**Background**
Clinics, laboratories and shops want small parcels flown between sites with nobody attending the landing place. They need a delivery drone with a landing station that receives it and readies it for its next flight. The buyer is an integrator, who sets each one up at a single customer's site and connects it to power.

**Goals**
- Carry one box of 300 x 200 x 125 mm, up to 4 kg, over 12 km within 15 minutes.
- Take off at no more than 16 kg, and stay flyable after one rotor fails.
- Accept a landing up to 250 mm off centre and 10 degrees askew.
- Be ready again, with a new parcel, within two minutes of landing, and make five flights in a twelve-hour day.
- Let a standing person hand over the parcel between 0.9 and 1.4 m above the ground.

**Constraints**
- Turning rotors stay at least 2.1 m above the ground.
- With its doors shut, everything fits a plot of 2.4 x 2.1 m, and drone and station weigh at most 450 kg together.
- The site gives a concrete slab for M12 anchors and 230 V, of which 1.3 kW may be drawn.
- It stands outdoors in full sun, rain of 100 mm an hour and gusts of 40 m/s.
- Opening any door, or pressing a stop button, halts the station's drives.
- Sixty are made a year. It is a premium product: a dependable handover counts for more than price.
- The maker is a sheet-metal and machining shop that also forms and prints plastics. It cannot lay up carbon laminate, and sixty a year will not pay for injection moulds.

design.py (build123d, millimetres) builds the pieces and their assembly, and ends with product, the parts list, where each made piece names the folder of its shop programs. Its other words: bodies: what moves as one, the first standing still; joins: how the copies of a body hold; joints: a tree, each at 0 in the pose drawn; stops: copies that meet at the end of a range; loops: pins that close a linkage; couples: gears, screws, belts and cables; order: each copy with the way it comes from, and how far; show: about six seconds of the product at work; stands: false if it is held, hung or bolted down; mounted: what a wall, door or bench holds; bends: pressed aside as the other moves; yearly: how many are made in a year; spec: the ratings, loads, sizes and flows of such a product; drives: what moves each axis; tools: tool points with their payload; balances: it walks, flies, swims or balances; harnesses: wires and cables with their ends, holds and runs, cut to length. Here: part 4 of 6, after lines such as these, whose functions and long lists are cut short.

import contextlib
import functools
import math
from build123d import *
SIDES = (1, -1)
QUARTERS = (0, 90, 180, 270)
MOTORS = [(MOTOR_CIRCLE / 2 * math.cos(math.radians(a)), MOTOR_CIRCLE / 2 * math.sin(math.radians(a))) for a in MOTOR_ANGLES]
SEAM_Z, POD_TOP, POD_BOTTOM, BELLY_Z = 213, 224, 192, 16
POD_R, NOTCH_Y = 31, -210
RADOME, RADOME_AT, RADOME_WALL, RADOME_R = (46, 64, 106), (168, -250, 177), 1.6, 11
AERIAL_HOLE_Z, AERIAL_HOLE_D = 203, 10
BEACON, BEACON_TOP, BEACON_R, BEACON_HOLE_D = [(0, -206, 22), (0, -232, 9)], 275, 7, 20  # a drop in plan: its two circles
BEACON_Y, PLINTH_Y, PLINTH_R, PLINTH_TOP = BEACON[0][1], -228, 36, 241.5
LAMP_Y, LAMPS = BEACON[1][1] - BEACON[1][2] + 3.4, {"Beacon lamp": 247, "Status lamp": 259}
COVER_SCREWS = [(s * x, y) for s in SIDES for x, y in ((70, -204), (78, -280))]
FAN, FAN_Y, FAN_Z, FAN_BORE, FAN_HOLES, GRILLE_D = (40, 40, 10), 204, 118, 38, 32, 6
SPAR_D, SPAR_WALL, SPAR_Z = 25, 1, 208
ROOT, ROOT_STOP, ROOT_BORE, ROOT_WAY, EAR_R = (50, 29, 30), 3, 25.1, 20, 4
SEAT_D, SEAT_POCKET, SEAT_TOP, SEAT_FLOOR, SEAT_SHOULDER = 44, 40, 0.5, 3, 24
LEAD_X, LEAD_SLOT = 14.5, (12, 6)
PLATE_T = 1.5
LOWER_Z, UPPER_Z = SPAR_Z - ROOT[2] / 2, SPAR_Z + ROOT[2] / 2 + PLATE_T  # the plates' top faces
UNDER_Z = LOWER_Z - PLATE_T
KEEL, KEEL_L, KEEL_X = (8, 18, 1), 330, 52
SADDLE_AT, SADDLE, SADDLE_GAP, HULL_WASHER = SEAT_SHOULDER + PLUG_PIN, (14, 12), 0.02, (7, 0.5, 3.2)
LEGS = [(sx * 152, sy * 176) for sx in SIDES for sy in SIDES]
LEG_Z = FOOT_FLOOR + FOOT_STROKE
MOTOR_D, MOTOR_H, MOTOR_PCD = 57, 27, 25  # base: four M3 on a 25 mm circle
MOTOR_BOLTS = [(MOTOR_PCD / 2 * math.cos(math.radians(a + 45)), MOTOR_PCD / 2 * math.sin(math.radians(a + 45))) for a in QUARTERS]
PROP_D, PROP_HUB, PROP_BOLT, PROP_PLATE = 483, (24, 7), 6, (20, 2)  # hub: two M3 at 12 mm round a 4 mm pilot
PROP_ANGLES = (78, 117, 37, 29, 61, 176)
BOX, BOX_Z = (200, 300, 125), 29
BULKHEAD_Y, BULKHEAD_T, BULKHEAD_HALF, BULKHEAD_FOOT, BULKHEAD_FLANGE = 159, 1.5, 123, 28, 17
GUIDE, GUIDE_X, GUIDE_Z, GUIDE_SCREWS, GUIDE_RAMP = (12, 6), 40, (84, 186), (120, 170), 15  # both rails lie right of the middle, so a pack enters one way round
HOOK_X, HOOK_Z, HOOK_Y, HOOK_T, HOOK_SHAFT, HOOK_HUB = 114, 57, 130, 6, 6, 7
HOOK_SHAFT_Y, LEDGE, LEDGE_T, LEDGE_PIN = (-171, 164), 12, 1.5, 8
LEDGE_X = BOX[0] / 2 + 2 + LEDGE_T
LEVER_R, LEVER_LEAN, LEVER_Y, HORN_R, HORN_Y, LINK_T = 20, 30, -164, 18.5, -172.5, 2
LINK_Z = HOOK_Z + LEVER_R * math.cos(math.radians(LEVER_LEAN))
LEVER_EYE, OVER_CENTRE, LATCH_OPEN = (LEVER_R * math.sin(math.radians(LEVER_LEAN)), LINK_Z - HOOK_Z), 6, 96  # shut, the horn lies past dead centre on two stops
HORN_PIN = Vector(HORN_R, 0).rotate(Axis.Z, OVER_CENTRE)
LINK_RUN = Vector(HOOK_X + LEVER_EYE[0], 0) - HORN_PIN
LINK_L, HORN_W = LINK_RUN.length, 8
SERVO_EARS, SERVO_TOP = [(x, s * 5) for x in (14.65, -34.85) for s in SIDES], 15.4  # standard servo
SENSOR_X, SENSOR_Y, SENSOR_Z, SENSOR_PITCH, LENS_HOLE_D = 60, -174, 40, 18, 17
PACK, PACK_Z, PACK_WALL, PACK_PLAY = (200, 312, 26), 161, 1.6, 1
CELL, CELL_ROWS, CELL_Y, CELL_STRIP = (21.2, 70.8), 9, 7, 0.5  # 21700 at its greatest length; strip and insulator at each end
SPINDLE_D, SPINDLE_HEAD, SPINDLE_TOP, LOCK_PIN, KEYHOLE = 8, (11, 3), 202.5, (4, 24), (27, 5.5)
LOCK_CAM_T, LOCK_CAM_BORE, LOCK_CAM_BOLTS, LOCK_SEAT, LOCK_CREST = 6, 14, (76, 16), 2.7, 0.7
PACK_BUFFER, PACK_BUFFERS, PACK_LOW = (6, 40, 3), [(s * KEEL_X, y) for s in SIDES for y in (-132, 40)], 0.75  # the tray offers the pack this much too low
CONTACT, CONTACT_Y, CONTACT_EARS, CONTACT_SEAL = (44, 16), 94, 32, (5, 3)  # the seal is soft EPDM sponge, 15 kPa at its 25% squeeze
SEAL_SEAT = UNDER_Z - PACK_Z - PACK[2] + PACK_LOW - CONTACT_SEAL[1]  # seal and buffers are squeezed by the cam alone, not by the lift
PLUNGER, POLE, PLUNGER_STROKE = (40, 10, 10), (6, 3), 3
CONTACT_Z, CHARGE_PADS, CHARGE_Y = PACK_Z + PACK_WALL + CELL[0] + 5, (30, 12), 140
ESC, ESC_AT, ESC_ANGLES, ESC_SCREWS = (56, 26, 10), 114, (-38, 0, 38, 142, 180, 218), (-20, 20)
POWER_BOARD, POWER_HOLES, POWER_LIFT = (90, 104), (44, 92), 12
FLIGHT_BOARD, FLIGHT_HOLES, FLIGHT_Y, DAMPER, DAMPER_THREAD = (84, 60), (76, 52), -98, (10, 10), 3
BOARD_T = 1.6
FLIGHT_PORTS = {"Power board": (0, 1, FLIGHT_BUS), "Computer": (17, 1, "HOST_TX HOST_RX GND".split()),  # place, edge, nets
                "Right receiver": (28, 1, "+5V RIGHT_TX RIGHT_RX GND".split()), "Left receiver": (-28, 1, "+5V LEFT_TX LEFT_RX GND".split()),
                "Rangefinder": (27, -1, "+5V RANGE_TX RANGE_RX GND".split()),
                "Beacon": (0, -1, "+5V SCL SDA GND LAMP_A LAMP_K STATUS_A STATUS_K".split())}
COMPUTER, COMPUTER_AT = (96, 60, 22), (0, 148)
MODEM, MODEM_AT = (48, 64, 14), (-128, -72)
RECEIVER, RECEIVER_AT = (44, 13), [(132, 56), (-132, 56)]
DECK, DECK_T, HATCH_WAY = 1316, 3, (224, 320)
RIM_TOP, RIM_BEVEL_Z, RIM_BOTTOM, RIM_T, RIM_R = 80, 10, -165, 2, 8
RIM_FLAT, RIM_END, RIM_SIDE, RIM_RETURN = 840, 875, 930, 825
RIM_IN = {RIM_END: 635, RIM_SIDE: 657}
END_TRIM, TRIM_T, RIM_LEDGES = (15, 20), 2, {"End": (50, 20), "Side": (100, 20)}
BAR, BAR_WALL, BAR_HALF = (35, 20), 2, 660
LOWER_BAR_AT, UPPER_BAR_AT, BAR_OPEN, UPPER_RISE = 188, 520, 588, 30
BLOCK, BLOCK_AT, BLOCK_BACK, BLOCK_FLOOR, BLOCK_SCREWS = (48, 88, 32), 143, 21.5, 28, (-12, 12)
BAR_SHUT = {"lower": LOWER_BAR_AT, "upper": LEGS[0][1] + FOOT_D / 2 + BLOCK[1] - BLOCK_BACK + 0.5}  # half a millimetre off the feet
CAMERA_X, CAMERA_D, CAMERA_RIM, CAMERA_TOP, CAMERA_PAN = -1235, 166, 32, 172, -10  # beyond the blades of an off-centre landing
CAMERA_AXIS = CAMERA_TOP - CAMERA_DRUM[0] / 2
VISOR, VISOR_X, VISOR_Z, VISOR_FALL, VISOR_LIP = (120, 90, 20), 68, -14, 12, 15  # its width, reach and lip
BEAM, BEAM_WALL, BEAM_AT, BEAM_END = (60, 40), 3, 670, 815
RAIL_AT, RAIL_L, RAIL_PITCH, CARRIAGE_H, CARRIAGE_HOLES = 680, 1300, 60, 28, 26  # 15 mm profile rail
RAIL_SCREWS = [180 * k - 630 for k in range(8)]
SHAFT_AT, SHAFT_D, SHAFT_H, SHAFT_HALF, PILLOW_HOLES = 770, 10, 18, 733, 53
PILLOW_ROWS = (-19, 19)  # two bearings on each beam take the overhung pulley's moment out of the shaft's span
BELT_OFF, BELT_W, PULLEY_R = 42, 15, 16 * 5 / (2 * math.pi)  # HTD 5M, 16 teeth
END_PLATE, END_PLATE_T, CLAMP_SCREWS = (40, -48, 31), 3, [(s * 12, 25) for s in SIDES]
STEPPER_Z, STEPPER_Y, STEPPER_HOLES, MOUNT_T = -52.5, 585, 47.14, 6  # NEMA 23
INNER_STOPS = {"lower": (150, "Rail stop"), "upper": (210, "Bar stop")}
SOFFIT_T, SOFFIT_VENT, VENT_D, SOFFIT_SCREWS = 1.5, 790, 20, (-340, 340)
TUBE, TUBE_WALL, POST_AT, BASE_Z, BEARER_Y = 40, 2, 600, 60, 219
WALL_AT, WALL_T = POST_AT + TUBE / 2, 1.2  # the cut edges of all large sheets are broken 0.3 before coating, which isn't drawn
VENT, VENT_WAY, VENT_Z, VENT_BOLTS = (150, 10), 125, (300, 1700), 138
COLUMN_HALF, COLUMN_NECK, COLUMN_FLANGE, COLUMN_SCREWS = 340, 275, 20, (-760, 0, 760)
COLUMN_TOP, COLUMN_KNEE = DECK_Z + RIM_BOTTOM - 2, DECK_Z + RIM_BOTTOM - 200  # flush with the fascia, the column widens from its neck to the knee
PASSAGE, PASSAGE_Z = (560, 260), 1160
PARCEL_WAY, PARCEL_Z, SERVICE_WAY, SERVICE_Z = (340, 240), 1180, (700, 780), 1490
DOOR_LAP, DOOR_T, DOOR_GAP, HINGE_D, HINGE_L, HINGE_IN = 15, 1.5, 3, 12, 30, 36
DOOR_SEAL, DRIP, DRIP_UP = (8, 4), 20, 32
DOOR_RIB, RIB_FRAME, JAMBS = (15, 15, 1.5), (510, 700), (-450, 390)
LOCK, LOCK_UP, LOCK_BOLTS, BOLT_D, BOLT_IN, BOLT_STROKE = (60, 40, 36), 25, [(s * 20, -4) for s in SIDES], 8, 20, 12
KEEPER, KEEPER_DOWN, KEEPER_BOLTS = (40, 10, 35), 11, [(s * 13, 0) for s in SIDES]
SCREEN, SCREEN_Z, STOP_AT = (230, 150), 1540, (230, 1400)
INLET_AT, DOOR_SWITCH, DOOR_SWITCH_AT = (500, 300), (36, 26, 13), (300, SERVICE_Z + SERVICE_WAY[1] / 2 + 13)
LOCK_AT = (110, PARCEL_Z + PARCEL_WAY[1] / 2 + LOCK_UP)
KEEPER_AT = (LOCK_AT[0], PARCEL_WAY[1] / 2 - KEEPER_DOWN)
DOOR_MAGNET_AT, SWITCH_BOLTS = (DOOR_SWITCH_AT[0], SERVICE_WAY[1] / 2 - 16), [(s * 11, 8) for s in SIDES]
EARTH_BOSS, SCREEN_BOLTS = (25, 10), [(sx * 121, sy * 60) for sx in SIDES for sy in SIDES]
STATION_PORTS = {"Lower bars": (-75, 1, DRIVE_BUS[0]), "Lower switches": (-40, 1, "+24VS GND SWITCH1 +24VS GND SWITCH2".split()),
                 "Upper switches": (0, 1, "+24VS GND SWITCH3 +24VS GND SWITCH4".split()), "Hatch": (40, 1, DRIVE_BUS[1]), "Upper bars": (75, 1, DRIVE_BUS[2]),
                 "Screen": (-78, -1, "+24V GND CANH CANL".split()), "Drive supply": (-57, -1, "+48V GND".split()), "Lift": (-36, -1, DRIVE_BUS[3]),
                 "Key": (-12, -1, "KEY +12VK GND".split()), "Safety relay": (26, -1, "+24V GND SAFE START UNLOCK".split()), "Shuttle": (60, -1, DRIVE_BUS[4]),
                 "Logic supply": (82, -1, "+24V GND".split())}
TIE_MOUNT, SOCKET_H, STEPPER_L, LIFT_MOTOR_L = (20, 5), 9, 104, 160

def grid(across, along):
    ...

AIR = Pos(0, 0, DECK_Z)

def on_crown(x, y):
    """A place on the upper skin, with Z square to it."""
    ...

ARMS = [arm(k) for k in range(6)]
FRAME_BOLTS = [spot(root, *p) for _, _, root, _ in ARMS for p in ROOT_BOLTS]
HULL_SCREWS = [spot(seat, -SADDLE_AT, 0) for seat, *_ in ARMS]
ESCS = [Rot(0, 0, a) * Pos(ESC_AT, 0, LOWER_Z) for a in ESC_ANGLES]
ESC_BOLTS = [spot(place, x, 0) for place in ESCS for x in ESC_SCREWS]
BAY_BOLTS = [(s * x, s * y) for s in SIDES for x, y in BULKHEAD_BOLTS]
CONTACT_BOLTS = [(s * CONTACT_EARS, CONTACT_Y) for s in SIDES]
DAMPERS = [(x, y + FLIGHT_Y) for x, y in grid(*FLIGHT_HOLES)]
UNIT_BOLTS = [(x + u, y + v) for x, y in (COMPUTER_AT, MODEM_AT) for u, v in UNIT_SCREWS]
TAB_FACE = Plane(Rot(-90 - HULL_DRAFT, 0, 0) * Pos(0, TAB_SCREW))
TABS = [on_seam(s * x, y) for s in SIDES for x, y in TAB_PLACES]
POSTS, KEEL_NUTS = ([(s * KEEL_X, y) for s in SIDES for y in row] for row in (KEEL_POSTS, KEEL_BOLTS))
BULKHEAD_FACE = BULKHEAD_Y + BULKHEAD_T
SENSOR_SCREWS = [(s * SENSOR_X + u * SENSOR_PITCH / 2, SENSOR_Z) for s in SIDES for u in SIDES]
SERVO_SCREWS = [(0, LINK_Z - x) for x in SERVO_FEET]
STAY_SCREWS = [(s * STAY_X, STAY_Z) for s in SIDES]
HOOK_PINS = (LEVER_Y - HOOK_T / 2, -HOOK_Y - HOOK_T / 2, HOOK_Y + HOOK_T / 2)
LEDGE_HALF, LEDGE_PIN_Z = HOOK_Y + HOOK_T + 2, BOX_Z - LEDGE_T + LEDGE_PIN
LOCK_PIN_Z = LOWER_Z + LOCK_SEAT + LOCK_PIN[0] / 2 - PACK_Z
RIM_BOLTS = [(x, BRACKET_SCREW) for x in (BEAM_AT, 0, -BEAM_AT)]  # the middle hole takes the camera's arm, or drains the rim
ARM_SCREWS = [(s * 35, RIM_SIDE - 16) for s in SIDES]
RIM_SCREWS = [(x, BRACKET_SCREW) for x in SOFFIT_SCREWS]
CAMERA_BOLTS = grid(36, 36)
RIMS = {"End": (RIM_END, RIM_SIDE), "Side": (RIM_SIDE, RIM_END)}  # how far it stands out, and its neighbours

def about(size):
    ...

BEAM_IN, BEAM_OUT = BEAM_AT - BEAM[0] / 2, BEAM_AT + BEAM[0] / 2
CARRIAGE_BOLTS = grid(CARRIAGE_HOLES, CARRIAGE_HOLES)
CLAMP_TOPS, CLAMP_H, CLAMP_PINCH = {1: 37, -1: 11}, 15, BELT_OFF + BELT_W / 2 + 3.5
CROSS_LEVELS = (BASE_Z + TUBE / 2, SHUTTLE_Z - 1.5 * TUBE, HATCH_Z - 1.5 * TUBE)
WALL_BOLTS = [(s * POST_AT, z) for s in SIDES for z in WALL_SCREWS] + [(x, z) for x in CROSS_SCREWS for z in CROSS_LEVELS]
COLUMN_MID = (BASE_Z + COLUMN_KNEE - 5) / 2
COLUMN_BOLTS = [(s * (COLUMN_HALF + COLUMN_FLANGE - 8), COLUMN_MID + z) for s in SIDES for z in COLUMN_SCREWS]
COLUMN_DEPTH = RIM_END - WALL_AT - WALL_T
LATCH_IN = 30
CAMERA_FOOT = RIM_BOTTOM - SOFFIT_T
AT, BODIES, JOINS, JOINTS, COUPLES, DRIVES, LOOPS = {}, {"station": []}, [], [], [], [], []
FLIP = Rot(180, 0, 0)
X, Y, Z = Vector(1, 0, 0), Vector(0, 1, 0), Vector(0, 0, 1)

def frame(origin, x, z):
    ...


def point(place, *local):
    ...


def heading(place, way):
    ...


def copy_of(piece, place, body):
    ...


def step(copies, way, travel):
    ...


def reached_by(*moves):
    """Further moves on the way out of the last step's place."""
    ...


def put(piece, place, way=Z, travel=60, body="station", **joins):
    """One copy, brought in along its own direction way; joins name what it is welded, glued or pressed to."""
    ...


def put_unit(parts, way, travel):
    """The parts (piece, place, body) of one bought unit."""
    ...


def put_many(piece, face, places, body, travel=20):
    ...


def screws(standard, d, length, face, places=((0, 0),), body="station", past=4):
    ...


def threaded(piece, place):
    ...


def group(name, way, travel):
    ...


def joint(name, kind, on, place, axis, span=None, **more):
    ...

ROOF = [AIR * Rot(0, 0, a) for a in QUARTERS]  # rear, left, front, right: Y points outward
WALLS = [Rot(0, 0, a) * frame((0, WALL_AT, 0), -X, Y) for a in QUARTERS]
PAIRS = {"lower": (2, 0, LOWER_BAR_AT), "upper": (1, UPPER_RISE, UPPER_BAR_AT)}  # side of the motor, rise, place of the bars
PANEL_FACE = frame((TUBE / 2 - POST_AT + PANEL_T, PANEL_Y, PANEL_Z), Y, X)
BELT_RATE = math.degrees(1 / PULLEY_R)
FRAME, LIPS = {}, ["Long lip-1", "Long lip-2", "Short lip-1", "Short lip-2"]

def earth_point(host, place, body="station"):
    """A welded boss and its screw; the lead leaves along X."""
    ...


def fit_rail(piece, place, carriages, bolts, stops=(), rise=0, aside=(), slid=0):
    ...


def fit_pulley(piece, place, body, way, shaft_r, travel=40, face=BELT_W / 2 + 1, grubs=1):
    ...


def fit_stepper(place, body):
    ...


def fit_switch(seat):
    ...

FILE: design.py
def fit_bars(pair):
    k, rise, at = PAIRS[pair]
    base = ROOF[k] * Pos(0, 0, rise - DECK_T)
    bars = {1: f"{pair} bar", -1: f"{pair} counterbar"}
    shafts = {1: f"{pair} shaft", -1: f"{pair} return shaft"}
    sides = {s: base * Rot(0, 0, 90 - 90 * s) for s in SIDES}
    wheels, clamps, (inner, stop) = {}, {}, INNER_STOPS[pair]
    stops = {RAIL_SCREWS[0]: "Rail stop", RAIL_SCREWS[-1]: "Rail stop", -inner: stop, inner: stop}
    for s, side in sides.items():
        if rise:
            put("Rail riser", side * Pos(0, RAIL_AT, -rise))
        fit_rail("Long rail", side * Pos(0, RAIL_AT, 0), [(s * e * at, bars[e]) for e in SIDES], RAIL_SCREWS, stops, rise)
    stage = STEPPER_Y + MOUNT_T + 15
    for e, shaft in shafts.items():
        along = lambda y, s=1: base * frame((e * SHAFT_AT, s * y, SHAFT_H), Z, -Y * s)
        seats = {(s, y): base * Pos(e * SHAFT_AT, s * (BEAM_AT + y), 0) for s in SIDES for y in PILLOW_ROWS}
        for seat in list(seats.values()) * bool(rise):
            put("Bearing riser", seat * Pos(0, 0, -rise))
        with group(shaft, Z, 100):
            put("Cross shaft", along(0), body=shaft)
            if e > 0:
                big = fit_pulley("Reduction wheel", along(stage), shaft, -Z, SHAFT_D / 2, 160, 5.5, 2)
            for s in SIDES:
                for y in PILLOW_ROWS:
                    put("Pillow block", seats[s, y], Y * s, 110)
                put("Shaft sleeve", along(RAIL_AT + BELT_OFF - 18, s), -Z, 70, shaft)
                wheels[e, s] = fit_pulley("Shaft pulley", along(RAIL_AT + BELT_OFF, s), shaft, -Z, SHAFT_D / 2)
        for seat in seats.values():
            bolts = [(u * PILLOW_HOLES / 2, 0) for u in SIDES]
            put_many("Washer", seat * Pos(0, 0, 6), bolts, "station", 40)
            screws("ISO4762", 5, 20 + rise, seat * Pos(0, 0, 7), bolts)
        joint(shaft, "hinge", "station", along(BEAM_AT + PILLOW_ROWS[0]), -Z)
    flange = ROOF[k] * frame((SHAFT_AT, STEPPER_Y, STEPPER_Z), -Z, Y)
    motor = fit_stepper(flange, f"{pair} motor")
    small = fit_pulley("Reduction pinion", flange * Pos(0, 0, stage - STEPPER_Y) * FLIP, f"{pair} motor", -Z, 3.5, 22, 5.5)
    reducer = threaded("Long belt" if rise else "Short belt", ROOF[k] * frame((SHAFT_AT, stage, 0), X, -Y))  # endless: really hung on the shaft before that goes in
    FRAME[f"{pair} switches"] = [fit_switch(ROOF[k] * frame((x, BEAM_OUT, -DECK_T - BEAM[1] / 2), X, Y)) for x in (BAR_OPEN, BAR_SHUT[pair])]
    for e, bar in bars.items():
        middle = base * Pos(e * at, 0, CARRIAGE_H - BAR[1] / 2) * Rot(0, 0, -90 * e)
        guides = {s: side * Pos(s * e * at, RAIL_AT, 0) for s, side in sides.items()}
        with group(bar, Z, 100):
            tube = put(f"{pair.title()} bar", middle * FLIP, body=bar)
            for guide in guides.values():
                put("Bar end plate", guide * Pos(0, 0, CARRIAGE_H), body=bar, weld=tube)
            for s, guide in guides.items():
                clamps[e, s] = put("Upper clamp" if e > 0 else "Lower clamp", guide, -Z, body=bar)
                screws("TAPPING", 2.9, 9.5, guide * Pos(0, 0, CARRIAGE_H + END_PLATE_T), CLAMP_SCREWS, bar)
                if rise:
                    put("Bar block", middle * Pos(s * BLOCK_AT, 0, -BAR[1] / 2), -Z, body=bar)
                    screws("TAPPING", 4.2, 16, middle * Pos(s * BLOCK_AT, 0, -BAR[1] / 2 - 8) * FLIP, [(x, 0) for x in BLOCK_SCREWS], bar)
        for guide in guides.values():
            screws("ISO7380", 4, 8, guide * Pos(0, 0, CARRIAGE_H + END_PLATE_T), CARRIAGE_BOLTS, bar)
        joint(bar, "slide", "station", middle, Y, (BAR_SHUT[pair] - at, BAR_OPEN - at))
    loops = {s: threaded("Bar belt", side * frame((0, RAIL_AT + BELT_OFF, SHAFT_H), X, Y)) for s, side in sides.items()}
    for e, bar in bars.items():
        screws("TAPPING", 2.9, 16 if e > 0 else 13, base * Pos(e * at, 0, CLAMP_TOPS[e]), [(0, s * (RAIL_AT + CLAMP_PINCH)) for s in SIDES], bar)
    joint(f"{pair} motor", "hinge", "station", flange, Z)
    COUPLES.extend([{"follows": shafts[1], "drive": bars[1], "ratio": BELT_RATE, "between": [wheels[1, 1], clamps[1, 1]], "belt": loops[1]},
                    {"follows": bars[-1], "drive": shafts[1], "ratio": 1 / BELT_RATE, "between": [clamps[-1, -1], wheels[1, -1]], "belt": loops[-1]},
                    {"follows": shafts[-1], "drive": shafts[1], "between": [wheels[-1, 1], wheels[1, 1]], "belt": loops[1]},
                    {"follows": f"{pair} motor", "drive": shafts[1], "between": [small, big], "belt": reducer}])
    DRIVES.append({"joint": bars[1], "by": motor, "rated": 150, "peak": 400, "speed": 100})


def hang_door(name, piece, host, face, way, bolt=()):
    axis, latch = face * Pos(-way[0] / 2 - DOOR_LAP - 8, 0, 0), face * Pos(way[0] / 2 - LATCH_IN, 0, DOOR_GAP)
    put(piece.replace("door", "drip"), face * Pos(0, way[1] / 2 + DRIP_UP), weld=host)
    put(piece.replace("door", "seal"), face, glue=host)  # really stuck on after coating, with the door lifted off
    leaf = put(piece, face * Pos(0, 0, DOOR_GAP), body=name)
    for s in SIDES:
        place = axis * Pos(0, s * (way[1] / 2 - HINGE_IN), 0)
        pin, socket = put_unit([("Hinge pin", place, "station"), ("Hinge socket", place, name)], Z, 30)
        JOINS.extend([[pin, host, "weld"], [socket, leaf, "weld"]])
    body, tongue = put_unit([("Latch body", latch, name), ("Latch tongue", latch, name + " latch")], -Z, 30)
    JOINS.append([body, leaf, "weld"])
    inward = lambda x, z: face * frame((x - way[0] / 2, way[1] / 2 - 40, z), -Y, -Z)
    FRAME[name] = earth_point(host, inward(-60, -WALL_T)), earth_point(leaf, inward(40, DOOR_GAP), name), face * Pos(-way[0] / 2, way[1] / 2 - 40)
    joint(name, "hinge", "station", axis * Pos(0, way[1] / 2 - HINGE_IN, 8), -Y, (0, 180), after={name + " latch": 90, **dict(bolt)}, lifts_off=True)
    joint(name + " latch", "hinge", name, latch, Z, holds_by=[body, tongue])
    return leaf


def close_cabinet():
    outside = [place * Pos(0, 0, WALL_T) for place in WALLS]
    bonds = {}

    def earthed(piece, k):
        name = put(piece, WALLS[k])
        bonds[k] = earth_point(name, WALLS[k] * frame((360, 200, 0), -Y, -Z))
        for z in VENT_Z * (k % 2):
            put("Vent grille", outside[k] * Pos(0, z))
            screws("ISO7380", 4, 8, WALLS[k] * Pos(0, z) * FLIP, grid(VENT_BOLTS, VENT_BOLTS))
        return name

    with group("left wall", -X, 60):
        earthed("Side wall", 1)
    with group("front wall", -Y, 60):
        FRAME["column"] = [earth_point(earthed("Front wall", 2), outside[2] * frame((-280, 1325, 0), X, Z))]
    wire_column()
    with group("right wall", X, 60):
        earthed("Side wall", 3)
    with group("rear wall", Y, 60):
        rear, way = earthed("Rear wall", 0), outside[0] * Pos(0, SERVICE_Z)
        leaf = hang_door("service door", "Service door", rear, way, SERVICE_WAY)
        for s, x in zip(SIDES, JAMBS):
            put("Door stile", way * Pos(x, 0, -WALL_T - DOOR_RIB[1] / 2) * Rot(0, 0, 90), -Z, weld=rear)
            put("Door stile", way * Pos(s * RIB_FRAME[0] / 2, 0, DOOR_GAP - DOOR_RIB[1] / 2) * Rot(0, 0, 90), -Z, body="service door", weld=leaf)
            put("Door rail", way * Pos(0, s * RIB_FRAME[1] / 2, DOOR_GAP - DOOR_RIB[1] / 2), -Z, body="service door", weld=leaf)
        for piece, place, t, body in (("Door switch", WALLS[0] * Pos(*DOOR_SWITCH_AT), WALL_T, "station"),
                                      ("Door magnet", way * Pos(*DOOR_MAGNET_AT, DOOR_GAP) * Rot(0, 0, 180), DOOR_T, "service door")):
            put(piece, place, -Z, 30, body)
            screws("ISO7380", 4, 20, place * Pos(0, 0, t), SWITCH_BOLTS, body)
            put_many("Lock nut M4", place * Pos(0, 0, -DOOR_SWITCH[2]) * Rot(0, 180, 0), SWITCH_BOLTS, body)
        wire_door_switch(rear)
        put("Gland", outside[0] * Pos(*INLET_AT))
        put("Gland nut", WALLS[0] * Pos(*INLET_AT) * FLIP)
    for face in outside:
        screws("TAPPING", 4.2, 9.5, face, WALL_BOLTS)
    for k in (0, 2, 1, 3):
        side, kind = ROOF[k], list(RIMS)[k % 2]
        with group(f"rim {k + 1}", heading(side, Y), 40):
            top = put(f"{kind} rim", side)
            put(f"{kind} trim", side if k % 2 else side * Pos(0, RIM_IN[RIM_END], RIM_TOP - END_TRIM[1]) * Rot(0, 0, 180), -Z, weld=top)
            put(f"{kind} ledge", side * Pos(0, RIMS[kind][0] - RIM_T, RIM_BOTTOM) * Rot(0, 0, 180), -Z, weld=top)
        reached_by(Z * 60, Vector(heading(side, Y)) * 80, Z * 240)
    put("Visor", ROOF[2] * Pos(-VISOR_X, 0), Y, glue="End rim-2")
    for k, side in enumerate(ROOF):
        under = side * Pos(0, 0, CAMERA_FOOT) * Rot(0, 180, 0)
        with group("soffit", -Z, 20) if k == 1 else contextlib.nullcontext():
            put("Soffit", side * Pos(0, 0, CAMERA_FOOT), *((-Z, 20) if k else (Y, 300)))
            if k == 1:
                put("Grommet", side * Pos(0, SOFFIT_VENT, RIM_BOTTOM))
        screws("ISO7380", 5, 12, under, RIM_BOLTS[::2])
        screws("TAPPING", 4.2, 9.5, under, RIM_SCREWS)
    under, bowl = ROOF[1] * Pos(0, 0, CAMERA_FOOT - 5), AIR * Pos(CAMERA_X, 0, 0)
    yoke = bowl * Rot(0, 0, CAMERA_PAN)
    with group("camera", -X, 80):
        put("Camera arm", under)
        put("Camera shim", under * Pos(0, 0, 5))
        dome = put_unit([("Camera bowl", bowl, "station"), ("Camera yoke", yoke, "camera pan"), ("Camera head", yoke * Pos(0, 0, CAMERA_AXIS), "camera tilt")], Z, 30)
        screws("ISO4762", 5, 12, under * Pos(0, -CAMERA_X, 0) * FLIP, CAMERA_BOLTS)
    screws("TAPPING", 4.2, 16, under * Rot(0, 180, 0), ARM_SCREWS)
    screws("ISO7380", 5, 16, under * Rot(0, 180, 0), RIM_BOLTS[1:2])
    joint("camera pan", "hinge", "station", yoke * Pos(0, 0, CAMERA_RIM - 10), Z, (-175, 175))
    joint("camera tilt", "hinge", "camera pan", yoke * Pos(0, 0, CAMERA_AXIS), -Y, (-15, 90))
    DRIVES.extend({"joint": name, "by": dome[k:k + 2], "rated": 0.3, "peak": 0.6, "speed": 120} for k, name in enumerate(("camera pan", "camera tilt")))
    front = outside[2] * Pos(0, 0, COLUMN_DEPTH)
    with group("column", -Y, 300):
        column, middle = put("Column front", front * Pos(0, 0, -WALL_T)), outside[2] * Pos(0, 0, (COLUMN_DEPTH - WALL_T) / 2)
        cheeks = [put("Column cheek", middle * frame((0, 0, 0), Z * s, Y), Y, weld=column) for s in SIDES]
        for s, cheek in zip(SIDES, cheeks):
            put("Column angle", outside[2] * frame((s * COLUMN_HALF, COLUMN_MID, 0), -Y * s, Z), Y, weld=cheek)
        put("Column cap", middle * frame((0, COLUMN_TOP - WALL_T, 0), X, Y), weld=[column, *cheeks])
        for z in (BASE_Z + WALL_T, PASSAGE_Z - PASSAGE[1] / 2):  # the floor, and a shelf under the parcel door
            put("Column end", middle * frame((0, z, 0), X, -Y), -Y, 260, weld=[column, *cheeks])
        hang_door("parcel door", "Parcel door", column, front * Pos(0, PARCEL_Z), PARCEL_WAY, {"door bolt": BOLT_STROKE})
        knob = front * Pos(PARCEL_WAY[0] / 2 - LATCH_IN, PARCEL_Z, DOOR_GAP)
        put("Latch knob", knob, body="parcel door latch")
        screws("ISO4762", 4, 10, knob * Pos(0, 0, 10), body="parcel door latch", past=18)
        put("Screen", front * Pos(0, SCREEN_Z))
        screws("ISO7380", 3, 6, front * Pos(0, SCREEN_Z, -WALL_T) * FLIP, SCREEN_BOLTS)
        put("Stop button", front * Pos(*STOP_AT))
        put("Stop button nut", front * Pos(*STOP_AT, -WALL_T) * FLIP)
        keeper, lock = front * Pos(0, PARCEL_Z) * Pos(*KEEPER_AT, DOOR_GAP), front * Pos(*LOCK_AT, -WALL_T)
        put("Lock keeper", keeper, -Z, 40, "parcel door")
        screws("ISO7380", 4, 8, keeper * Pos(0, 0, DOOR_T), KEEPER_BOLTS, "parcel door")
        unit = put_unit([("Door lock", lock, "station"), ("Door bolt", lock, "door bolt")], Y, 20)
        reached_by(Y * 300)
        screws("ISO7380", 4, 8, lock * Pos(0, 0, WALL_T), LOCK_BOLTS)
        joint("door bolt", "slide", "station", lock * Pos(0, 0, -BOLT_IN), Y, (0, BOLT_STROKE))
        DRIVES.append({"joint": "door bolt", "by": unit, "rated": 5, "peak": 10, "speed": 100})
        FRAME["column"].append(earth_point(column, front * frame((-280, 1325, -WALL_T), X, -Z)))
    screws("TAPPING", 4.2, 9.5, outside[2] * Pos(0, 0, WALL_T), COLUMN_BOLTS)
    wire_bonds(bonds)


CRAFT = "flight"
ON_CREST = dict.fromkeys(("battery", "contacts"), -LOCK_CREST)  # the pack, and the sprung poles that it pushes, while the lock turns
fit = functools.partial(put, body=CRAFT)
fix = functools.partial(screws, body=CRAFT)
LATCH_SERVO = AIR * frame((0, HORN_Y - SERVO_TOP, LINK_Z), -Z, Y)
FAN_FACE = AIR * frame((0, FAN_Y, FAN_Z), X, -Y)


def from_below(z, places, length=6):
    fix("ISO7380", 3, length, AIR * Pos(0, 0, z) * FLIP, [(x, -y) for x, y in places])


def fit_bulkhead(turn):
    place = AIR * Rot(0, 0, turn)
    fit("Bulkhead", place)
    for s in SIDES:
        fit("Hook bush", place * frame((s * HOOK_X, -BULKHEAD_Y, HOOK_Z), X, -Y), -Z)  # shut in between bulkhead and hook
    x = -GUIDE_X if turn else GUIDE_X
    fit("Battery rail", place * Pos(x, -BULKHEAD_Y, 0), Y)
    fix("TAPPING", 2.9, 6.5, place * frame((0, -BULKHEAD_FACE, 0), X, -Y), [(x, z) for z in GUIDE_SCREWS])


def build_bay():
    hooks = {1: "right hooks", -1: "left hooks"}
    on_shaft = lambda s, y: AIR * frame((s * HOOK_X, y, HOOK_Z), X * s, -Y * s)

    def pinned(piece, s, y, shaft):
        name = put(piece, on_shaft(s, y), Z * (s if y < 0 else -s), 40, hooks[s])
        put("Hook pin", on_shaft(s, y) * frame((-6, 0, 0), Y, X), Z, 20, hooks[s], press=shaft)
        return name

    fit_bulkhead(180)
    shafts = {}
    for s, body in hooks.items():
        with group(body, -Y, 30):
            shafts[s] = put("Hook shaft", AIR * Pos(s * HOOK_X, 0, HOOK_Z), body=body)
            pair = [pinned("Hook", s, y, shafts[s]) for y in HOOK_PINS[1:]]
            ledge = put("Hook ledge", AIR * Pos(s * LEDGE_X, 0, BOX_Z - LEDGE_T) * Rot(0, 0, s * 90), Y, 20, body)
            for hook, y in zip(pair, HOOK_PINS[1:]):
                put("Hook pin", AIR * frame((s * (LEDGE_X - LEDGE_T - 0.5), y, LEDGE_PIN_Z), Y, X * s), Z, 20, body, press=[hook, ledge])
        joint(body, "hinge", CRAFT, on_shaft(s, -BULKHEAD_Y), Z)
    inside = AIR * frame((0, -BULKHEAD_Y, 0), -X, Y)
    with group("front bulkhead", -Y, 40):
        fit_bulkhead(0)
        fit("Landing camera", AIR * Pos(-SENSOR_X, SENSOR_Y, SENSOR_Z), -Y)
        fit("Rangefinder", AIR * Pos(SENSOR_X, SENSOR_Y, SENSOR_Z), -Y)
        put_many("Countersunk screw M3x6", inside, SENSOR_SCREWS, CRAFT, 10)
    for s in SIDES:
        pinned("Hook lever", s, HOOK_PINS[0], shafts[s])
    with group("latch drive", -Y, 40):
        fit("Servo bridge", LATCH_SERVO)
        unit = put_unit([("Servo case", LATCH_SERVO, CRAFT), ("Servo horn", LATCH_SERVO * Rot(0, 0, -OVER_CENTRE), "cargo latch")], Z, 70)
        fix("TAPPING", 2.9, 9.5, LATCH_SERVO * Pos(0, 0, 2.5), SERVO_EARS)
        for s, body in hooks.items():
            link, pivot = body.replace("hooks", "link"), AIR * frame((s * HORN_PIN.X, HORN_Y, LINK_Z + s * HORN_PIN.Y), (LINK_RUN.X, 0, LINK_RUN.Y), Y)
            put("Latch link", pivot * Pos(s * LINK_L / 2, 0, 0.25), body=link)
            put("Link screw", pivot, body="cargo latch")
            joint(link, "hinge", "cargo latch", pivot, Z)
    put_many("Countersunk tapping screw 2.9x9.5", inside, SERVO_SCREWS, CRAFT, 14)
    for s, body in hooks.items():
        pivot = AIR * frame((s * (HOOK_X + LEVER_EYE[0]), LEVER_Y - HOOK_T, LINK_Z), X, -Y)
        put("Link screw", pivot, body=body)
        LOOPS.append({"between": [body.replace("hooks", "link"), body], "at": point(pivot), "axis": [0, 1, 0]})
    joint("cargo latch", "hinge", CRAFT, LATCH_SERVO * Pos(0, 0, 8), Z, (0, LATCH_OPEN))
    DRIVES.append({"joint": "cargo latch", "by": unit, "rated": 1, "peak": 2, "speed": 300})


def build_frame():
    lower, upper = AIR * Pos(0, 0, LOWER_Z), AIR * Pos(0, 0, UPPER_Z)
    fit("Lower plate", AIR * Pos(0, 0, UNDER_Z))
    step([copy_of("Speed controller", AIR * place, CRAFT) for place in ESCS], Z, 20)
    put_unit([("Battery socket", lower * Pos(0, CONTACT_Y), CRAFT), ("Contact plunger", AIR * Pos(0, CONTACT_Y, CONTACT_Z), "contacts")], Z, 30)
    joint("contacts", "slide", CRAFT, lower * Pos(0, CONTACT_Y), -Z, about(PLUNGER_STROKE), holds_by="load",
          after={"battery": PLUNGER_STROKE, "battery lock": 90, "cargo latch": LATCH_OPEN})
    fit("Lock cam", lower)
    for s in SIDES:
        fit("Keel", lower * Pos(s * KEEL_X, 0, KEEL[1] / 2) * Rot(0, 0, 90))
    from_below(UNDER_Z, POSTS + KEEL_NUTS, 25)
    put_many("Standoff", lower * Pos(0, 0, KEEL[1]), POSTS, CRAFT)
    put_many("Lock nut M3", lower * Pos(0, 0, KEEL[1]), KEEL_NUTS, CRAFT)
    put_many("Standoff", lower, grid(*POWER_HOLES), CRAFT)
    from_below(UNDER_Z, ESC_BOLTS + CONTACT_BOLTS + grid(*POWER_HOLES) + grid(*LOCK_CAM_BOLTS))
    with group("battery", -Z, 60):  # really pinned on the bench and put in last, past the open hooks and with its lock turned
        build_battery()
    put("Lock pin", AIR * frame((-LOCK_PIN[1] / 2, 0, PACK_Z + LOCK_PIN_Z), Y, X), Z, 30, "battery lock", press="Lock spindle-1")
    fit("Power board", lower * Pos(0, 0, POWER_LIFT))
    fix("ISO7380", 3, 6, lower * Pos(0, 0, POWER_LIFT + BOARD_T), grid(*POWER_HOLES))
    with group("bay", -Z, 30):
        build_bay()
    fix("ISO4762", 3, 8, lower, BAY_BOLTS)
    put_many("Lock nut M3", AIR * Pos(0, 0, UNDER_Z - BULKHEAD_T) * FLIP, BAY_BOLTS, CRAFT)
    for k, (seat, tip, root, piece) in enumerate(ARMS):
        with group(f"arm {k + 1}", Z, 40):
            spar = fit(piece, AIR * tip)
            fit("Root block", AIR * root, -X, glue=spar)
            fit("Motor seat", AIR * seat, X, glue=spar)
            fix("ISO7380", 3, 4, AIR * seat * Pos(-SADDLE_AT, 0, SPAR_Z + SPAR_D / 2 - POD_TOP))
            fit("Spar saddle", AIR * seat * Pos(-SADDLE_AT, 0, SPAR_Z - POD_TOP), -Z, glue=spar)
    put_many("Leg pillar", lower, LEGS, CRAFT)
    with group("avionics deck", Z, 40):
        deck = fit("Upper plate", upper * Pos(0, 0, -PLATE_T))
        put_many("Damper", upper, DAMPERS, CRAFT)
        fit("Vision computer", upper * Pos(*COMPUTER_AT))
        fit("Modem", upper * Pos(*MODEM_AT))
        from_below(UPPER_Z - PLATE_T, UNIT_BOLTS)
        from_below(UPPER_Z - PLATE_T, DAMPERS, 4)
        fit("Flight board", upper * Pos(0, FLIGHT_Y, DAMPER[1]))
        fix("ISO7380", 3, 4, upper * Pos(0, 0, DAMPER[1] + BOARD_T), DAMPERS)
        for place in RECEIVER_AT:
            fit("Satellite receiver", upper * Pos(*place), glue=deck)
    fix("ISO4762", 3, 40, upper, FRAME_BOLTS)
    fix("ISO7380", 3, 6, upper, POSTS)
    put_many("Lock nut M3", AIR * Pos(0, 0, UNDER_Z) * Rot(0, 180, 0), FRAME_BOLTS, CRAFT)


def build_battery():
    base = AIR * Pos(0, 0, PACK_Z)
    case = put("Battery case", base, body="battery")
    cells = base * Pos(0, 0, PACK_WALL + CELL[0] / 2)
    blocks = put_unit([("Cell block", cells, "battery"), ("Cell block", cells * Rot(0, 0, 180), "battery"), ("Pack monitor", base * Pos(0, 0, PACK_WALL), "battery"),
                       ("Pack contacts", cells * Pos(0, CONTACT_Y, CELL[0] / 2), "battery"), ("Charge pads", base * Pos(0, CHARGE_Y), "battery")], Z, 40)[:2]
    JOINS.extend([block, case, "glue"] for block in blocks)
    ring = put("O-ring", base * Pos(0, 0, PACK[2] - PACK_WALL - 1.25), body="battery")
    lid = put("Battery lid", base * Pos(0, 0, PACK[2] - PACK_WALL), body="battery", glue=[case, *blocks])
    put("Contact seal", base * Pos(0, CONTACT_Y, PACK[2] + SEAL_SEAT), body="battery", glue=lid)
    for place in PACK_BUFFERS:
        put("Pack buffer", base * Pos(*place, PACK[2] + SEAL_SEAT), body="battery", glue=lid)
    spindle = put("Lock spindle", base, -Z, body="battery lock")
    # Pin and cam hold the pack only at 0; on the rest of its way it rides on the lift's tray
    joint("battery", "slide", CRAFT, base, -Z, (-LOCK_CREST, PACK_Z + PACK[2]), comes_out=True, holds_by=["Lock pin-1", "Lock cam-1"],
          after={"battery lock": 90, "cargo latch": LATCH_OPEN, "contacts": -LOCK_CREST})
    joint("battery lock", "hinge", "battery", base * Pos(0, 0, PACK[2] / 2), Z, (0, 90), holds_by=[ring, spindle], after=ON_CREST)


def build_aircraft():
    build_frame()
    with group("hull", -Z, 220):
        hull = fit("Lower shell", AIR)
        for turn in QUARTERS[::2]:
            for x, _ in STAY_SCREWS:
                fit("Bulkhead stay", AIR * Rot(0, 0, turn) * Pos(x, -BULKHEAD_FACE), Z, 220, glue=hull)
        fit("Fan duct", AIR, -Y, 30, glue=hull)
        fit("Fan", FAN_FACE)
        fix("TAPPING", 2.9, 16, FAN_FACE * Pos(0, 0, FAN[2]), grid(FAN_HOLES, FAN_HOLES))
    put_many("Hull washer", AIR * Pos(0, 0, POD_BOTTOM) * Rot(0, 180, 0), HULL_SCREWS, CRAFT)
    from_below(POD_BOTTOM - HULL_WASHER[1], HULL_SCREWS, 8)
    for turn in QUARTERS[::2]:
        put_many("Countersunk tapping screw 2.9x9.5", AIR * Rot(0, 0, turn) * frame((0, -BULKHEAD_Y, 0), -X, Y), STAY_SCREWS, CRAFT, 14)
    for k, place in enumerate(LEGS):
        with group(f"leg {k + 1}", -Z, 200):
            leg = fit("Leg", AIR * Pos(*place, LEG_Z))
            fit("Leg socket", AIR * Pos(*place, UNDER_Z), glue=leg)
            spring = fit("Foot spring", AIR * Pos(*place, LEG_Z), -Z, glue=leg)
            fit("Foot", AIR * Pos(*place), -Z, glue=spring)
    fix("ISO4762", 6, 45, AIR * Pos(0, 0, UPPER_Z), LEGS)
    bells = [AIR * Pos(*place, POD_TOP + SEAT_TOP) * Rot(0, 0, a) for place, a in zip(MOTORS, PROP_ANGLES)]
    for k, (seat, *_) in enumerate(ARMS):
        rotor, base = f"rotor {k + 1}", AIR * seat * Pos(0, 0, SEAT_TOP)
        fit("Pod collar", AIR * seat, glue=f"Motor seat-{k + 1}")
        motor = put_unit([("Motor base", base, CRAFT), ("Motor bell", bells[k], rotor), ("Motor windings", base, CRAFT),
                          *(("Motor bearing", base * Pos(0, 0, z), CRAFT) for z in (2, 15))], Z, 30)
        fix("ISO4762", 3, 8, base * Pos(0, 0, -SEAT_FLOOR) * FLIP, MOTOR_BOLTS)
        fit("Pod plug", AIR * Pos(*MOTORS[k], POD_BOTTOM), -Z)
        joint(rotor, "hinge", CRAFT, base * Pos(0, 0, 10), Z * SIDES[k % 2])
        DRIVES.append({"joint": rotor, "by": motor[:2], "rated": 0.7, "peak": 1.2, "speed": 33000})
    tabs = [AIR * place for place in TABS]
    with group("upper skin", Z, 100):
        top = fit("Upper shell", AIR)
        fit("Nose frame", AIR, -Z, glue=top)
        for place in tabs:
            fit("Seam tab", place, -Z, glue=top)
    for place in tabs:
        fix("TAPPING", 2.9, 9.5, place * TAB_FACE.location)
    for s in SIDES:
        place = AIR * Pos(s * RADOME_AT[0], *RADOME_AT[1:])
        mount = fit("Radome mount", place, -Y, 30, glue=hull)
        fit("Aerial", place * Pos(7.5, 2, 0), -Y, 40, glue=mount)
        fit("Radome", place, -Y, 70, glue=mount)
    with group("nose", Z, 60):
        cover = fit("Nose cover", AIR)
        with group("beacon", Z, 30):
            housing = fit("Beacon housing", AIR)
            for lamp, z in LAMPS.items():
                fit(lamp, AIR * frame((0, LAMP_Y, z), X, -Y), -Z, 12, glue=housing)
            fit("Compass", AIR * Pos(0, BEACON_Y, BEACON_TOP - RADOME_WALL), -Z, 40, glue=housing)
        JOINS.append([housing, cover, "glue"])
    for place in COVER_SCREWS:
        fix("TAPPING", 2.9, 9.5, AIR * on_crown(*place).location * Pos(0, 0, 0.05))
    for k, bell in enumerate(bells):
        rotor = f"rotor {k + 1}"
        put(("Propeller CCW", "Propeller CW")[k % 2], bell * Pos(0, 0, MOTOR_H), body=rotor)
        put("Propeller plate", bell * Pos(0, 0, MOTOR_H + PROP_HUB[1]), body=rotor)
        screws("ISO4762", 3, 14, bell * Pos(0, 0, MOTOR_H + PROP_HUB[1] + PROP_PLATE[1]), [(s * PROP_BOLT, 0) for s in SIDES], rotor)


# ================================================================ wiring
FREE_LENGTHS = {
    "Lower bars": [101, 270, 162, 340], "Hatch": [101, 430], "Upper bars": [101, 275, 350, 145], "Lift": [105, 175, 460, 385, 415, 265],
    "Shuttle": [105, 168, 615, 382, 388, 235], "Lower switches": [105, 275, 342, 370, 220, 225], "Upper switches": [105, 370, 220, 160],
    "Shuttle switch": [70, 200], "Hatch switch": [90, 270, 270, 270, 200], "Lift switch": [195, 200], "Key": [110, 168, 385, 960, 195, 120],
    "Charging": [365, 340, 340, 295, 300, 225, 1200, 50, 195, 250, 360, 285], "Drive supply": [175], "Logic supply": [180], "Safety relay": [170],
    "Contactor feed": [120], "Contactor coils": [215], "Charger mains": [175], "Mains": [125, 115, 59], "Supplies": [125, 115, 160, 190, 125],
    "Mains cable": [76, 305, 312, 322, 365, 325], "Column": [200, 305, 365, 310, 145, 395, 445, 690, 600, 200, 152, 735, 360, 270],
    "Door switch": [170, 250, 500], "Earth of rear wall": [150], "Earth of left wall": [150], "Earth of front wall": [150],
    "Earth of right wall": [150], "Earth of column": [330], "Earth of service door": [290], "Earth of parcel door": [290], "Battery": [100],
    "Pack data": [60], "Controller 1": [61], "Motor 1": [95, 405], "Controller 2": [72], "Motor 2": [20, 435], "Controller 3": [60],
    "Motor 3": [130, 342], "Controller 4": [61], "Motor 4": [130, 340], "Controller 5": [72], "Motor 5": [20, 435], "Controller 6": [60],
    "Motor 6": [95, 405], "Flight bus": [50], "Computer supply": [115], "Computer link": [130, 110], "Right receiver": [95, 70],
    "Right aerial": [80, 145, 100, 90], "Left receiver": [95, 70], "Left aerial": [75, 90], "Modem": [120, 85],
    "Landing camera": [105, 130, 65, 145, 52, 39], "Rangefinder": [50, 115, 55, 40], "Latch": [160, 125], "Fan": [150, 50, 135],
    "Beacon feed": [50, 25], "Beacon": [230, 31, 50, 34],
}

# Aircraft rails: 44.4 V from the battery (100 A time-lag fuse; 42 A in the hover, 64 A at the rotors' rating, 108 A at their peak, capped at 90 A by the flight board) by two 60 A contacts and two
#   10 mm2 silicone leads (60 A each) a pole, through the power board's shunt and six 20 A fuses, by AWG14 silicone (29 A) to the speed controllers and motors;
#   12 V, 2.5 A to the fan, to the computer, which feeds modem and landing camera by USB, and through a 2 A fuse to the latch servo (1.5 A stalled);
#   5 V, 1.5 A from a converter of its own to the flight board and from it to the two satellite receivers, rangefinder, compass and lamps.
#   The pack's poles are dead until its monitor finds the socket's signal poles, by which it reports its charge and temperature.
# Station rails: 230 V through the 10 A breaker to the terminals, and on to the charger (50.4 V, 6 A to each pack nest), the 24 V, 4 A supply (board, four bar
#   switches, safety relay, door lock, screen and, by PoE, the camera) and the 48 V, 10 A supply. Two contactors in series
#   pass the 48 V to the four steppers and the lift servo. Each of these has a 6.3 A fuse on the board, has its driver and absolute encoder built in and hangs
#   on the CAN bus; lift, shuttle and hatch read a reference switch each; the lift's brake closes without power. The bar switches share a 1 A fuse.
#   A converter on the board makes the key servo's 12 V from the same switched 48 V.
#   Stop button, parcel door lock and service door switch each have a two-channel input of the safety relay, which drops and monitors both contactors, frees
#   the parcel door only once they are open, and closes them again only on the board's START.
#   Earth goes to a screw of its own on panel and frame, and by leads from the frame to each wall, the column and both doors.
HARNESSES, LAID = [], "@left wall"
COLOURS = {"GND": "black", "L": "brown", "N": "blue", "PE": "green-yellow", "CANH": "yellow", "CANL": "green", "VBAT": "red", "VBUS": "red"}


def colour(net):
    return COLOURS.get(net, "red" if net[0] == "+" else "white")


def end(on, by, place, at, out, row=None, **more):
    return {"on": on, "by": by, "at": point(place, *at), "out": heading(place, out), **({"row": heading(place, row)} if row else {}), **more}


def port(board, ports, name, **more):
    return {"board": board, "ref": f"J{list(ports).index(name) + 1}", **more}


def wires(nets, size, amps, first="a", second="b", start=1):
    return [[net, f"{first}.{k + start}", f"{second}.{k + 1}", f"{size} {colour(net)}", amps if colour(net) in ("red", "black", "brown", "blue") else 0.02] for k, net in enumerate(nets)]


def cable(kind, d, nets, amps, first="a", second="b", start=1):
    cores = [[net, str(k + start), str(k + 1), colour(net), amps if colour(net) in ("red", "black", "brown", "blue") else 0.02] for k, net in enumerate(nets)]
    return {"kind": kind, "d": d, "from": first, "to": second, **({"cores": cores} if nets else {"amps": amps})}


def harness(name, after, ends, runs, forks=(), cover=None, **conductors):
    """A run lists ends and forks by name, holds, and the points between them."""
    holds, laid, lengths = dict(forks), [], iter(FREE_LENGTHS.get(name, ()))
    for run in runs:
        via = []
        for stop in run[:-1]:
            if isinstance(stop, dict):
                holds[f"h{len(holds) + 1}"] = stop
                stop = f"h{len(holds)}"
            via += [stop, next(lengths, 0)] if isinstance(stop, str) else [list(stop)]
        laid.append({"via": via + [run[-1]], **({"cover": cover} if cover else {})})
    HARNESSES.append({"name": name, **({"after": after} if after else {}), "ends": ends, "holds": holds, "runs": laid, **conductors})


def lead(name, after, first, way, second, **more):
    harness(name, after, {"a": first, "b": second}, [["a", *way, "b"]], **more)


def wire_aircraft():
    at = functools.partial(point, AIR)
    taped = lambda x, y, way, lift=1.3: {"by": "tape", "on": "Upper plate-1", "at": at(x, y, UPPER_Z + lift), "along": list(way)}
    on_bulkhead = lambda x, lift: [{"by": "tape", "on": "Bulkhead-2", "at": at(x, -BULKHEAD_FACE - lift, z), "along": [0, 0, -1]} for z in (140, 90)]
    glued = lambda host, place, x, z: {"by": "glue", "on": host, "at": point(place, x, 0, z), "along": heading(place, X)}
    power = lambda n, **more: {"board": "Power board-1", "ref": f"J{n}", **more}
    flight = functools.partial(port, "Flight board-1", FLIGHT_PORTS)
    signals = lambda name, amps=0.2: wires(FLIGHT_PORTS[name][2], "AWG26 PTFE", amps)
    deck, phases = "@avionics deck", ("U", "V", "W")
    lead("Battery", "Power board-1", power(1, out=[0, 0, 1]), [at(0, 65, 238)], end("Battery socket-1", "solder", AIR, (0, CONTACT_Y, LOWER_Z + 10), Z, X, pitch=10),
         wires=wires(("VBAT", "VBAT", "GND", "GND"), "10 mm2 silicone", 32))
    lead("Pack data", "Power board-1", power(12), [], end("Battery socket-1", "lead", AIR, (-26, CONTACT_Y - CONTACT[1] / 2, LOWER_Z + 4), -Y, X, pitch=1.5),
         cover="twisted", wires=wires(("PACK", "GND"), "AWG26 PTFE", 0.02))
    for k, ((seat, tip, root, _), esc) in enumerate(zip(ARMS, ESCS)):
        seat, tip, root, esc, unit = AIR * seat, AIR * tip, AIR * root, AIR * esc, f"Speed controller-{k + 1}"
        lead(f"Controller {k + 1}", "Power board-1", power(k + 2, out=[0, 0, 1]), [], end(unit, "lead", esc, (3 - ESC[0] / 2, 0, ESC[2]), Z, Y, pitch=4),
             wires=wires((f"+44V{k + 1}", "GND"), "AWG14 silicone", 11) + [[f"PWM{k + 1}", "a.3", "b.3", "AWG26 white", 0.01], ["GND", "a.4", "b.4", "AWG26 black", 0.01]])
        lead(f"Motor {k + 1}", f"@arm {k + 1}", end(unit, "lead", esc, (ESC[0] / 2, 0, 7), X, Y, pitch=4),
             [glued(f"Root block-{k + 1}", root, 1.5, 4 - ROOT_WAY / 2), point(tip, -150, 0, 0), point(tip, 0, 0, -2)],
             end(f"Motor base-{k + 1}", "solder", seat, (LEAD_X, 0, SEAT_TOP), -Z, Y, pitch=3.8),
             wires=[[f"{phase}{k + 1}", f"a.{n}", f"b.{n}", "AWG14 silicone black", 12.5] for n, phase in enumerate(phases, 1)])
    front, side, level = COMPUTER_AT[1] - COMPUTER[1] / 2, -COMPUTER[0] / 2, UPPER_Z + 8
    lead("Flight bus", deck, flight("Power board"), [], power(8), wires=signals("Power board", 0.75))
    lead("Computer supply", deck, power(9), [at(34, 55, 240)], end("Vision computer-1", "JST XH 2", AIR, (30, front, level), -Y, X), wires=wires(("+12V", "GND"), "AWG22", 0.9))
    lead("Computer link", deck, flight("Computer"), [at(50, -20, 236), taped(90, 28, Y)], end("Vision computer-1", "JST GH 3", AIR, (41, front, level), -Y, X),
         cover="twisted", wires=signals("Computer", 0.02))
    for k, (s, hand) in enumerate(zip(SIDES, ("Right", "Left"))):
        x, y = RECEIVER_AT[k]
        lead(f"{hand} receiver", deck, flight(f"{hand} receiver"), [taped(s * 95, -15, Y)],
             end(f"Satellite receiver-{k + 1}", "lead", AIR, (x, y - RECEIVER[0] / 2, UPPER_Z + 4), -Y, X, pitch=1.25), cover="twisted", wires=signals(f"{hand} receiver"))
        x = s * RADOME_AT[0]
        lead(f"{hand} aerial", deck, end("Modem-1", "SMA", AIR, (MODEM_AT[0] + s * 12, MODEM_AT[1] - MODEM[1] / 2, level), -Y, keyed="colour rings"),
             [taped(-50, -139, X, 0.7), taped(90, -139, X, 0.7)] * (s > 0) + [taped(x, -178, -Y, 0.7), at(x, -198, 212), at(x, NOTCH_Y, AERIAL_HOLE_Z)],
             end(f"Aerial-{k + 1}", "solder", AIR, (x + 6.3, RADOME_AT[1] + 8, AERIAL_HOLE_Z), Y, after=f"Aerial-{k + 1}"), cables=[cable("coax 1.13", 1.13, (), 0.05)])
    lead("Modem", deck, end("Vision computer-1", "USB-C", AIR, (side, front + 35, level), -X), [at(-100, 120, 231), taped(-101, 56, -Y, 1.6)],
         end("Modem-1", "USB-C", AIR, (MODEM_AT[0] + 14, MODEM_AT[1] + MODEM[1] / 2, level), Y), cables=[cable("USB cable", 3, (), 0.6)])
    sensor_top = (SENSOR_Y + 9.5, SENSOR_Z + 12)
    lead("Landing camera", deck, end("Vision computer-1", "USB-C", AIR, (-36, front, level), -Y),
         [taped(-91, 20, -Y, 1.6), at(-80, -45, 236), taped(-74, -100, -Y, 1.6), taped(-70, -160, -Y, 1.6), at(-62, -203, 205), *on_bulkhead(-49, 1.6)],
         end("Landing camera-1", "lead", AIR, (-50, *sensor_top), Z), cables=[cable("USB cable", 3, (), 0.3)])
    lead("Rangefinder", deck, flight("Rangefinder"), [taped(32, -173, -Y), at(38, -194, 205), *on_bulkhead(49, 1.3)],
         end("Rangefinder-1", "lead", AIR, (50, *sensor_top), Z, X, pitch=1.25), cover="twisted", wires=signals("Rangefinder"))
    lead("Latch", deck, power(10), [at(32, -52, 222), at(34, -75, 208), {"by": "tape", "on": "Lower plate-1", "at": at(22, -168, LOWER_Z + 1.8), "along": [0, -1, 0]}, at(12, -203, 170)],
         end("Servo case-2", "lead", LATCH_SERVO, (-30.3, 0, -22), -X, Y, pitch=1.7), cover="twisted", wires=wires(("LATCH", "+12VL", "GND"), "AWG22", 1.5))
    lead("Fan", "@hull", power(11), [at(45, 75, 236), taped(66, 130, Y), taped(66, 178, Y), at(55, 208, 190)],
         end("Fan-1", "lead", FAN_FACE, (12, FAN[1] / 2, FAN[2] / 2), Y, X, pitch=1.5), cover="twisted", wires=wires(("+12V", "GND"), "AWG26 PTFE", 0.15))
    # The nose is wired on the bench, and plugs in under its cover on a loop long enough to lay the cover aside.
    nets = FLIGHT_PORTS["Beacon"][2]
    inline = lambda way, other: {"by": "JST GH 8", "at": at(0, -200, UPPER_Z - 2), "out": [0, way, 0], "row": [1, 0, 0], "mates": other, "body": CRAFT}
    lead("Beacon feed", deck, flight("Beacon"), [taped(0, -173, -Y, 1.7)], inline(1, "Beacon.a"), wires=wires(nets, "AWG28", 0.02))
    lamps = {key: end(f"{lamp}-1", "solder", AIR, (0, LAMP_Y + 4, z), Y, X, pitch=2.5) for key, (lamp, z) in zip("cd", LAMPS.items())}
    harness("Beacon", "Compass-1", {"a": {**inline(-1, "Beacon feed.b"), "after": "@nose"}, **lamps,
                                    "b": end("Compass-1", "solder", AIR, (0, BEACON_Y + 4, BEACON_TOP - 5.6), -Z, X, pitch=1.5)},
            [["a", at(0, -235, 205), at(12, -262, 175), at(24, -235, 150), at(20, -208, 185), "fork"], ["fork", "b"], ["fork", "c"], ["fork", "d"]],
            {"fork": {"at": at(5, BEACON_Y - 2, 240), "along": [0, 0, 1]}}, "twisted",
            wires=wires(nets[:4], "AWG28", 0.02) + wires(nets[4:6], "AWG28", 0.02, second="c", start=5) + wires(nets[6:], "AWG28", 0.02, second="d", start=7))


def tied(host, at, normal, along, d):
    place = frame(at, along, normal)
    mount = put("Tie mount", place, travel=15, glue=host)
    if any(abs(at[2] - z) < TUBE / 2 for z in CROSS_LEVELS):
        reached_by(-Z * 60)
    return {"tie": mount, "at": point(place, 0, 0, TIE_MOUNT[1] + d / 2), "along": list(along)}


def socket(name):
    return port("Station board-1", STATION_PORTS, name, exit=[0, 0, STATION_PORTS[name][1]], keyed="coding keys")


def on_panel(y, z, along=-Z, d=7):
    return tied("Control panel-1", (PANEL_FACE.position.X, y, z), X, along, d)
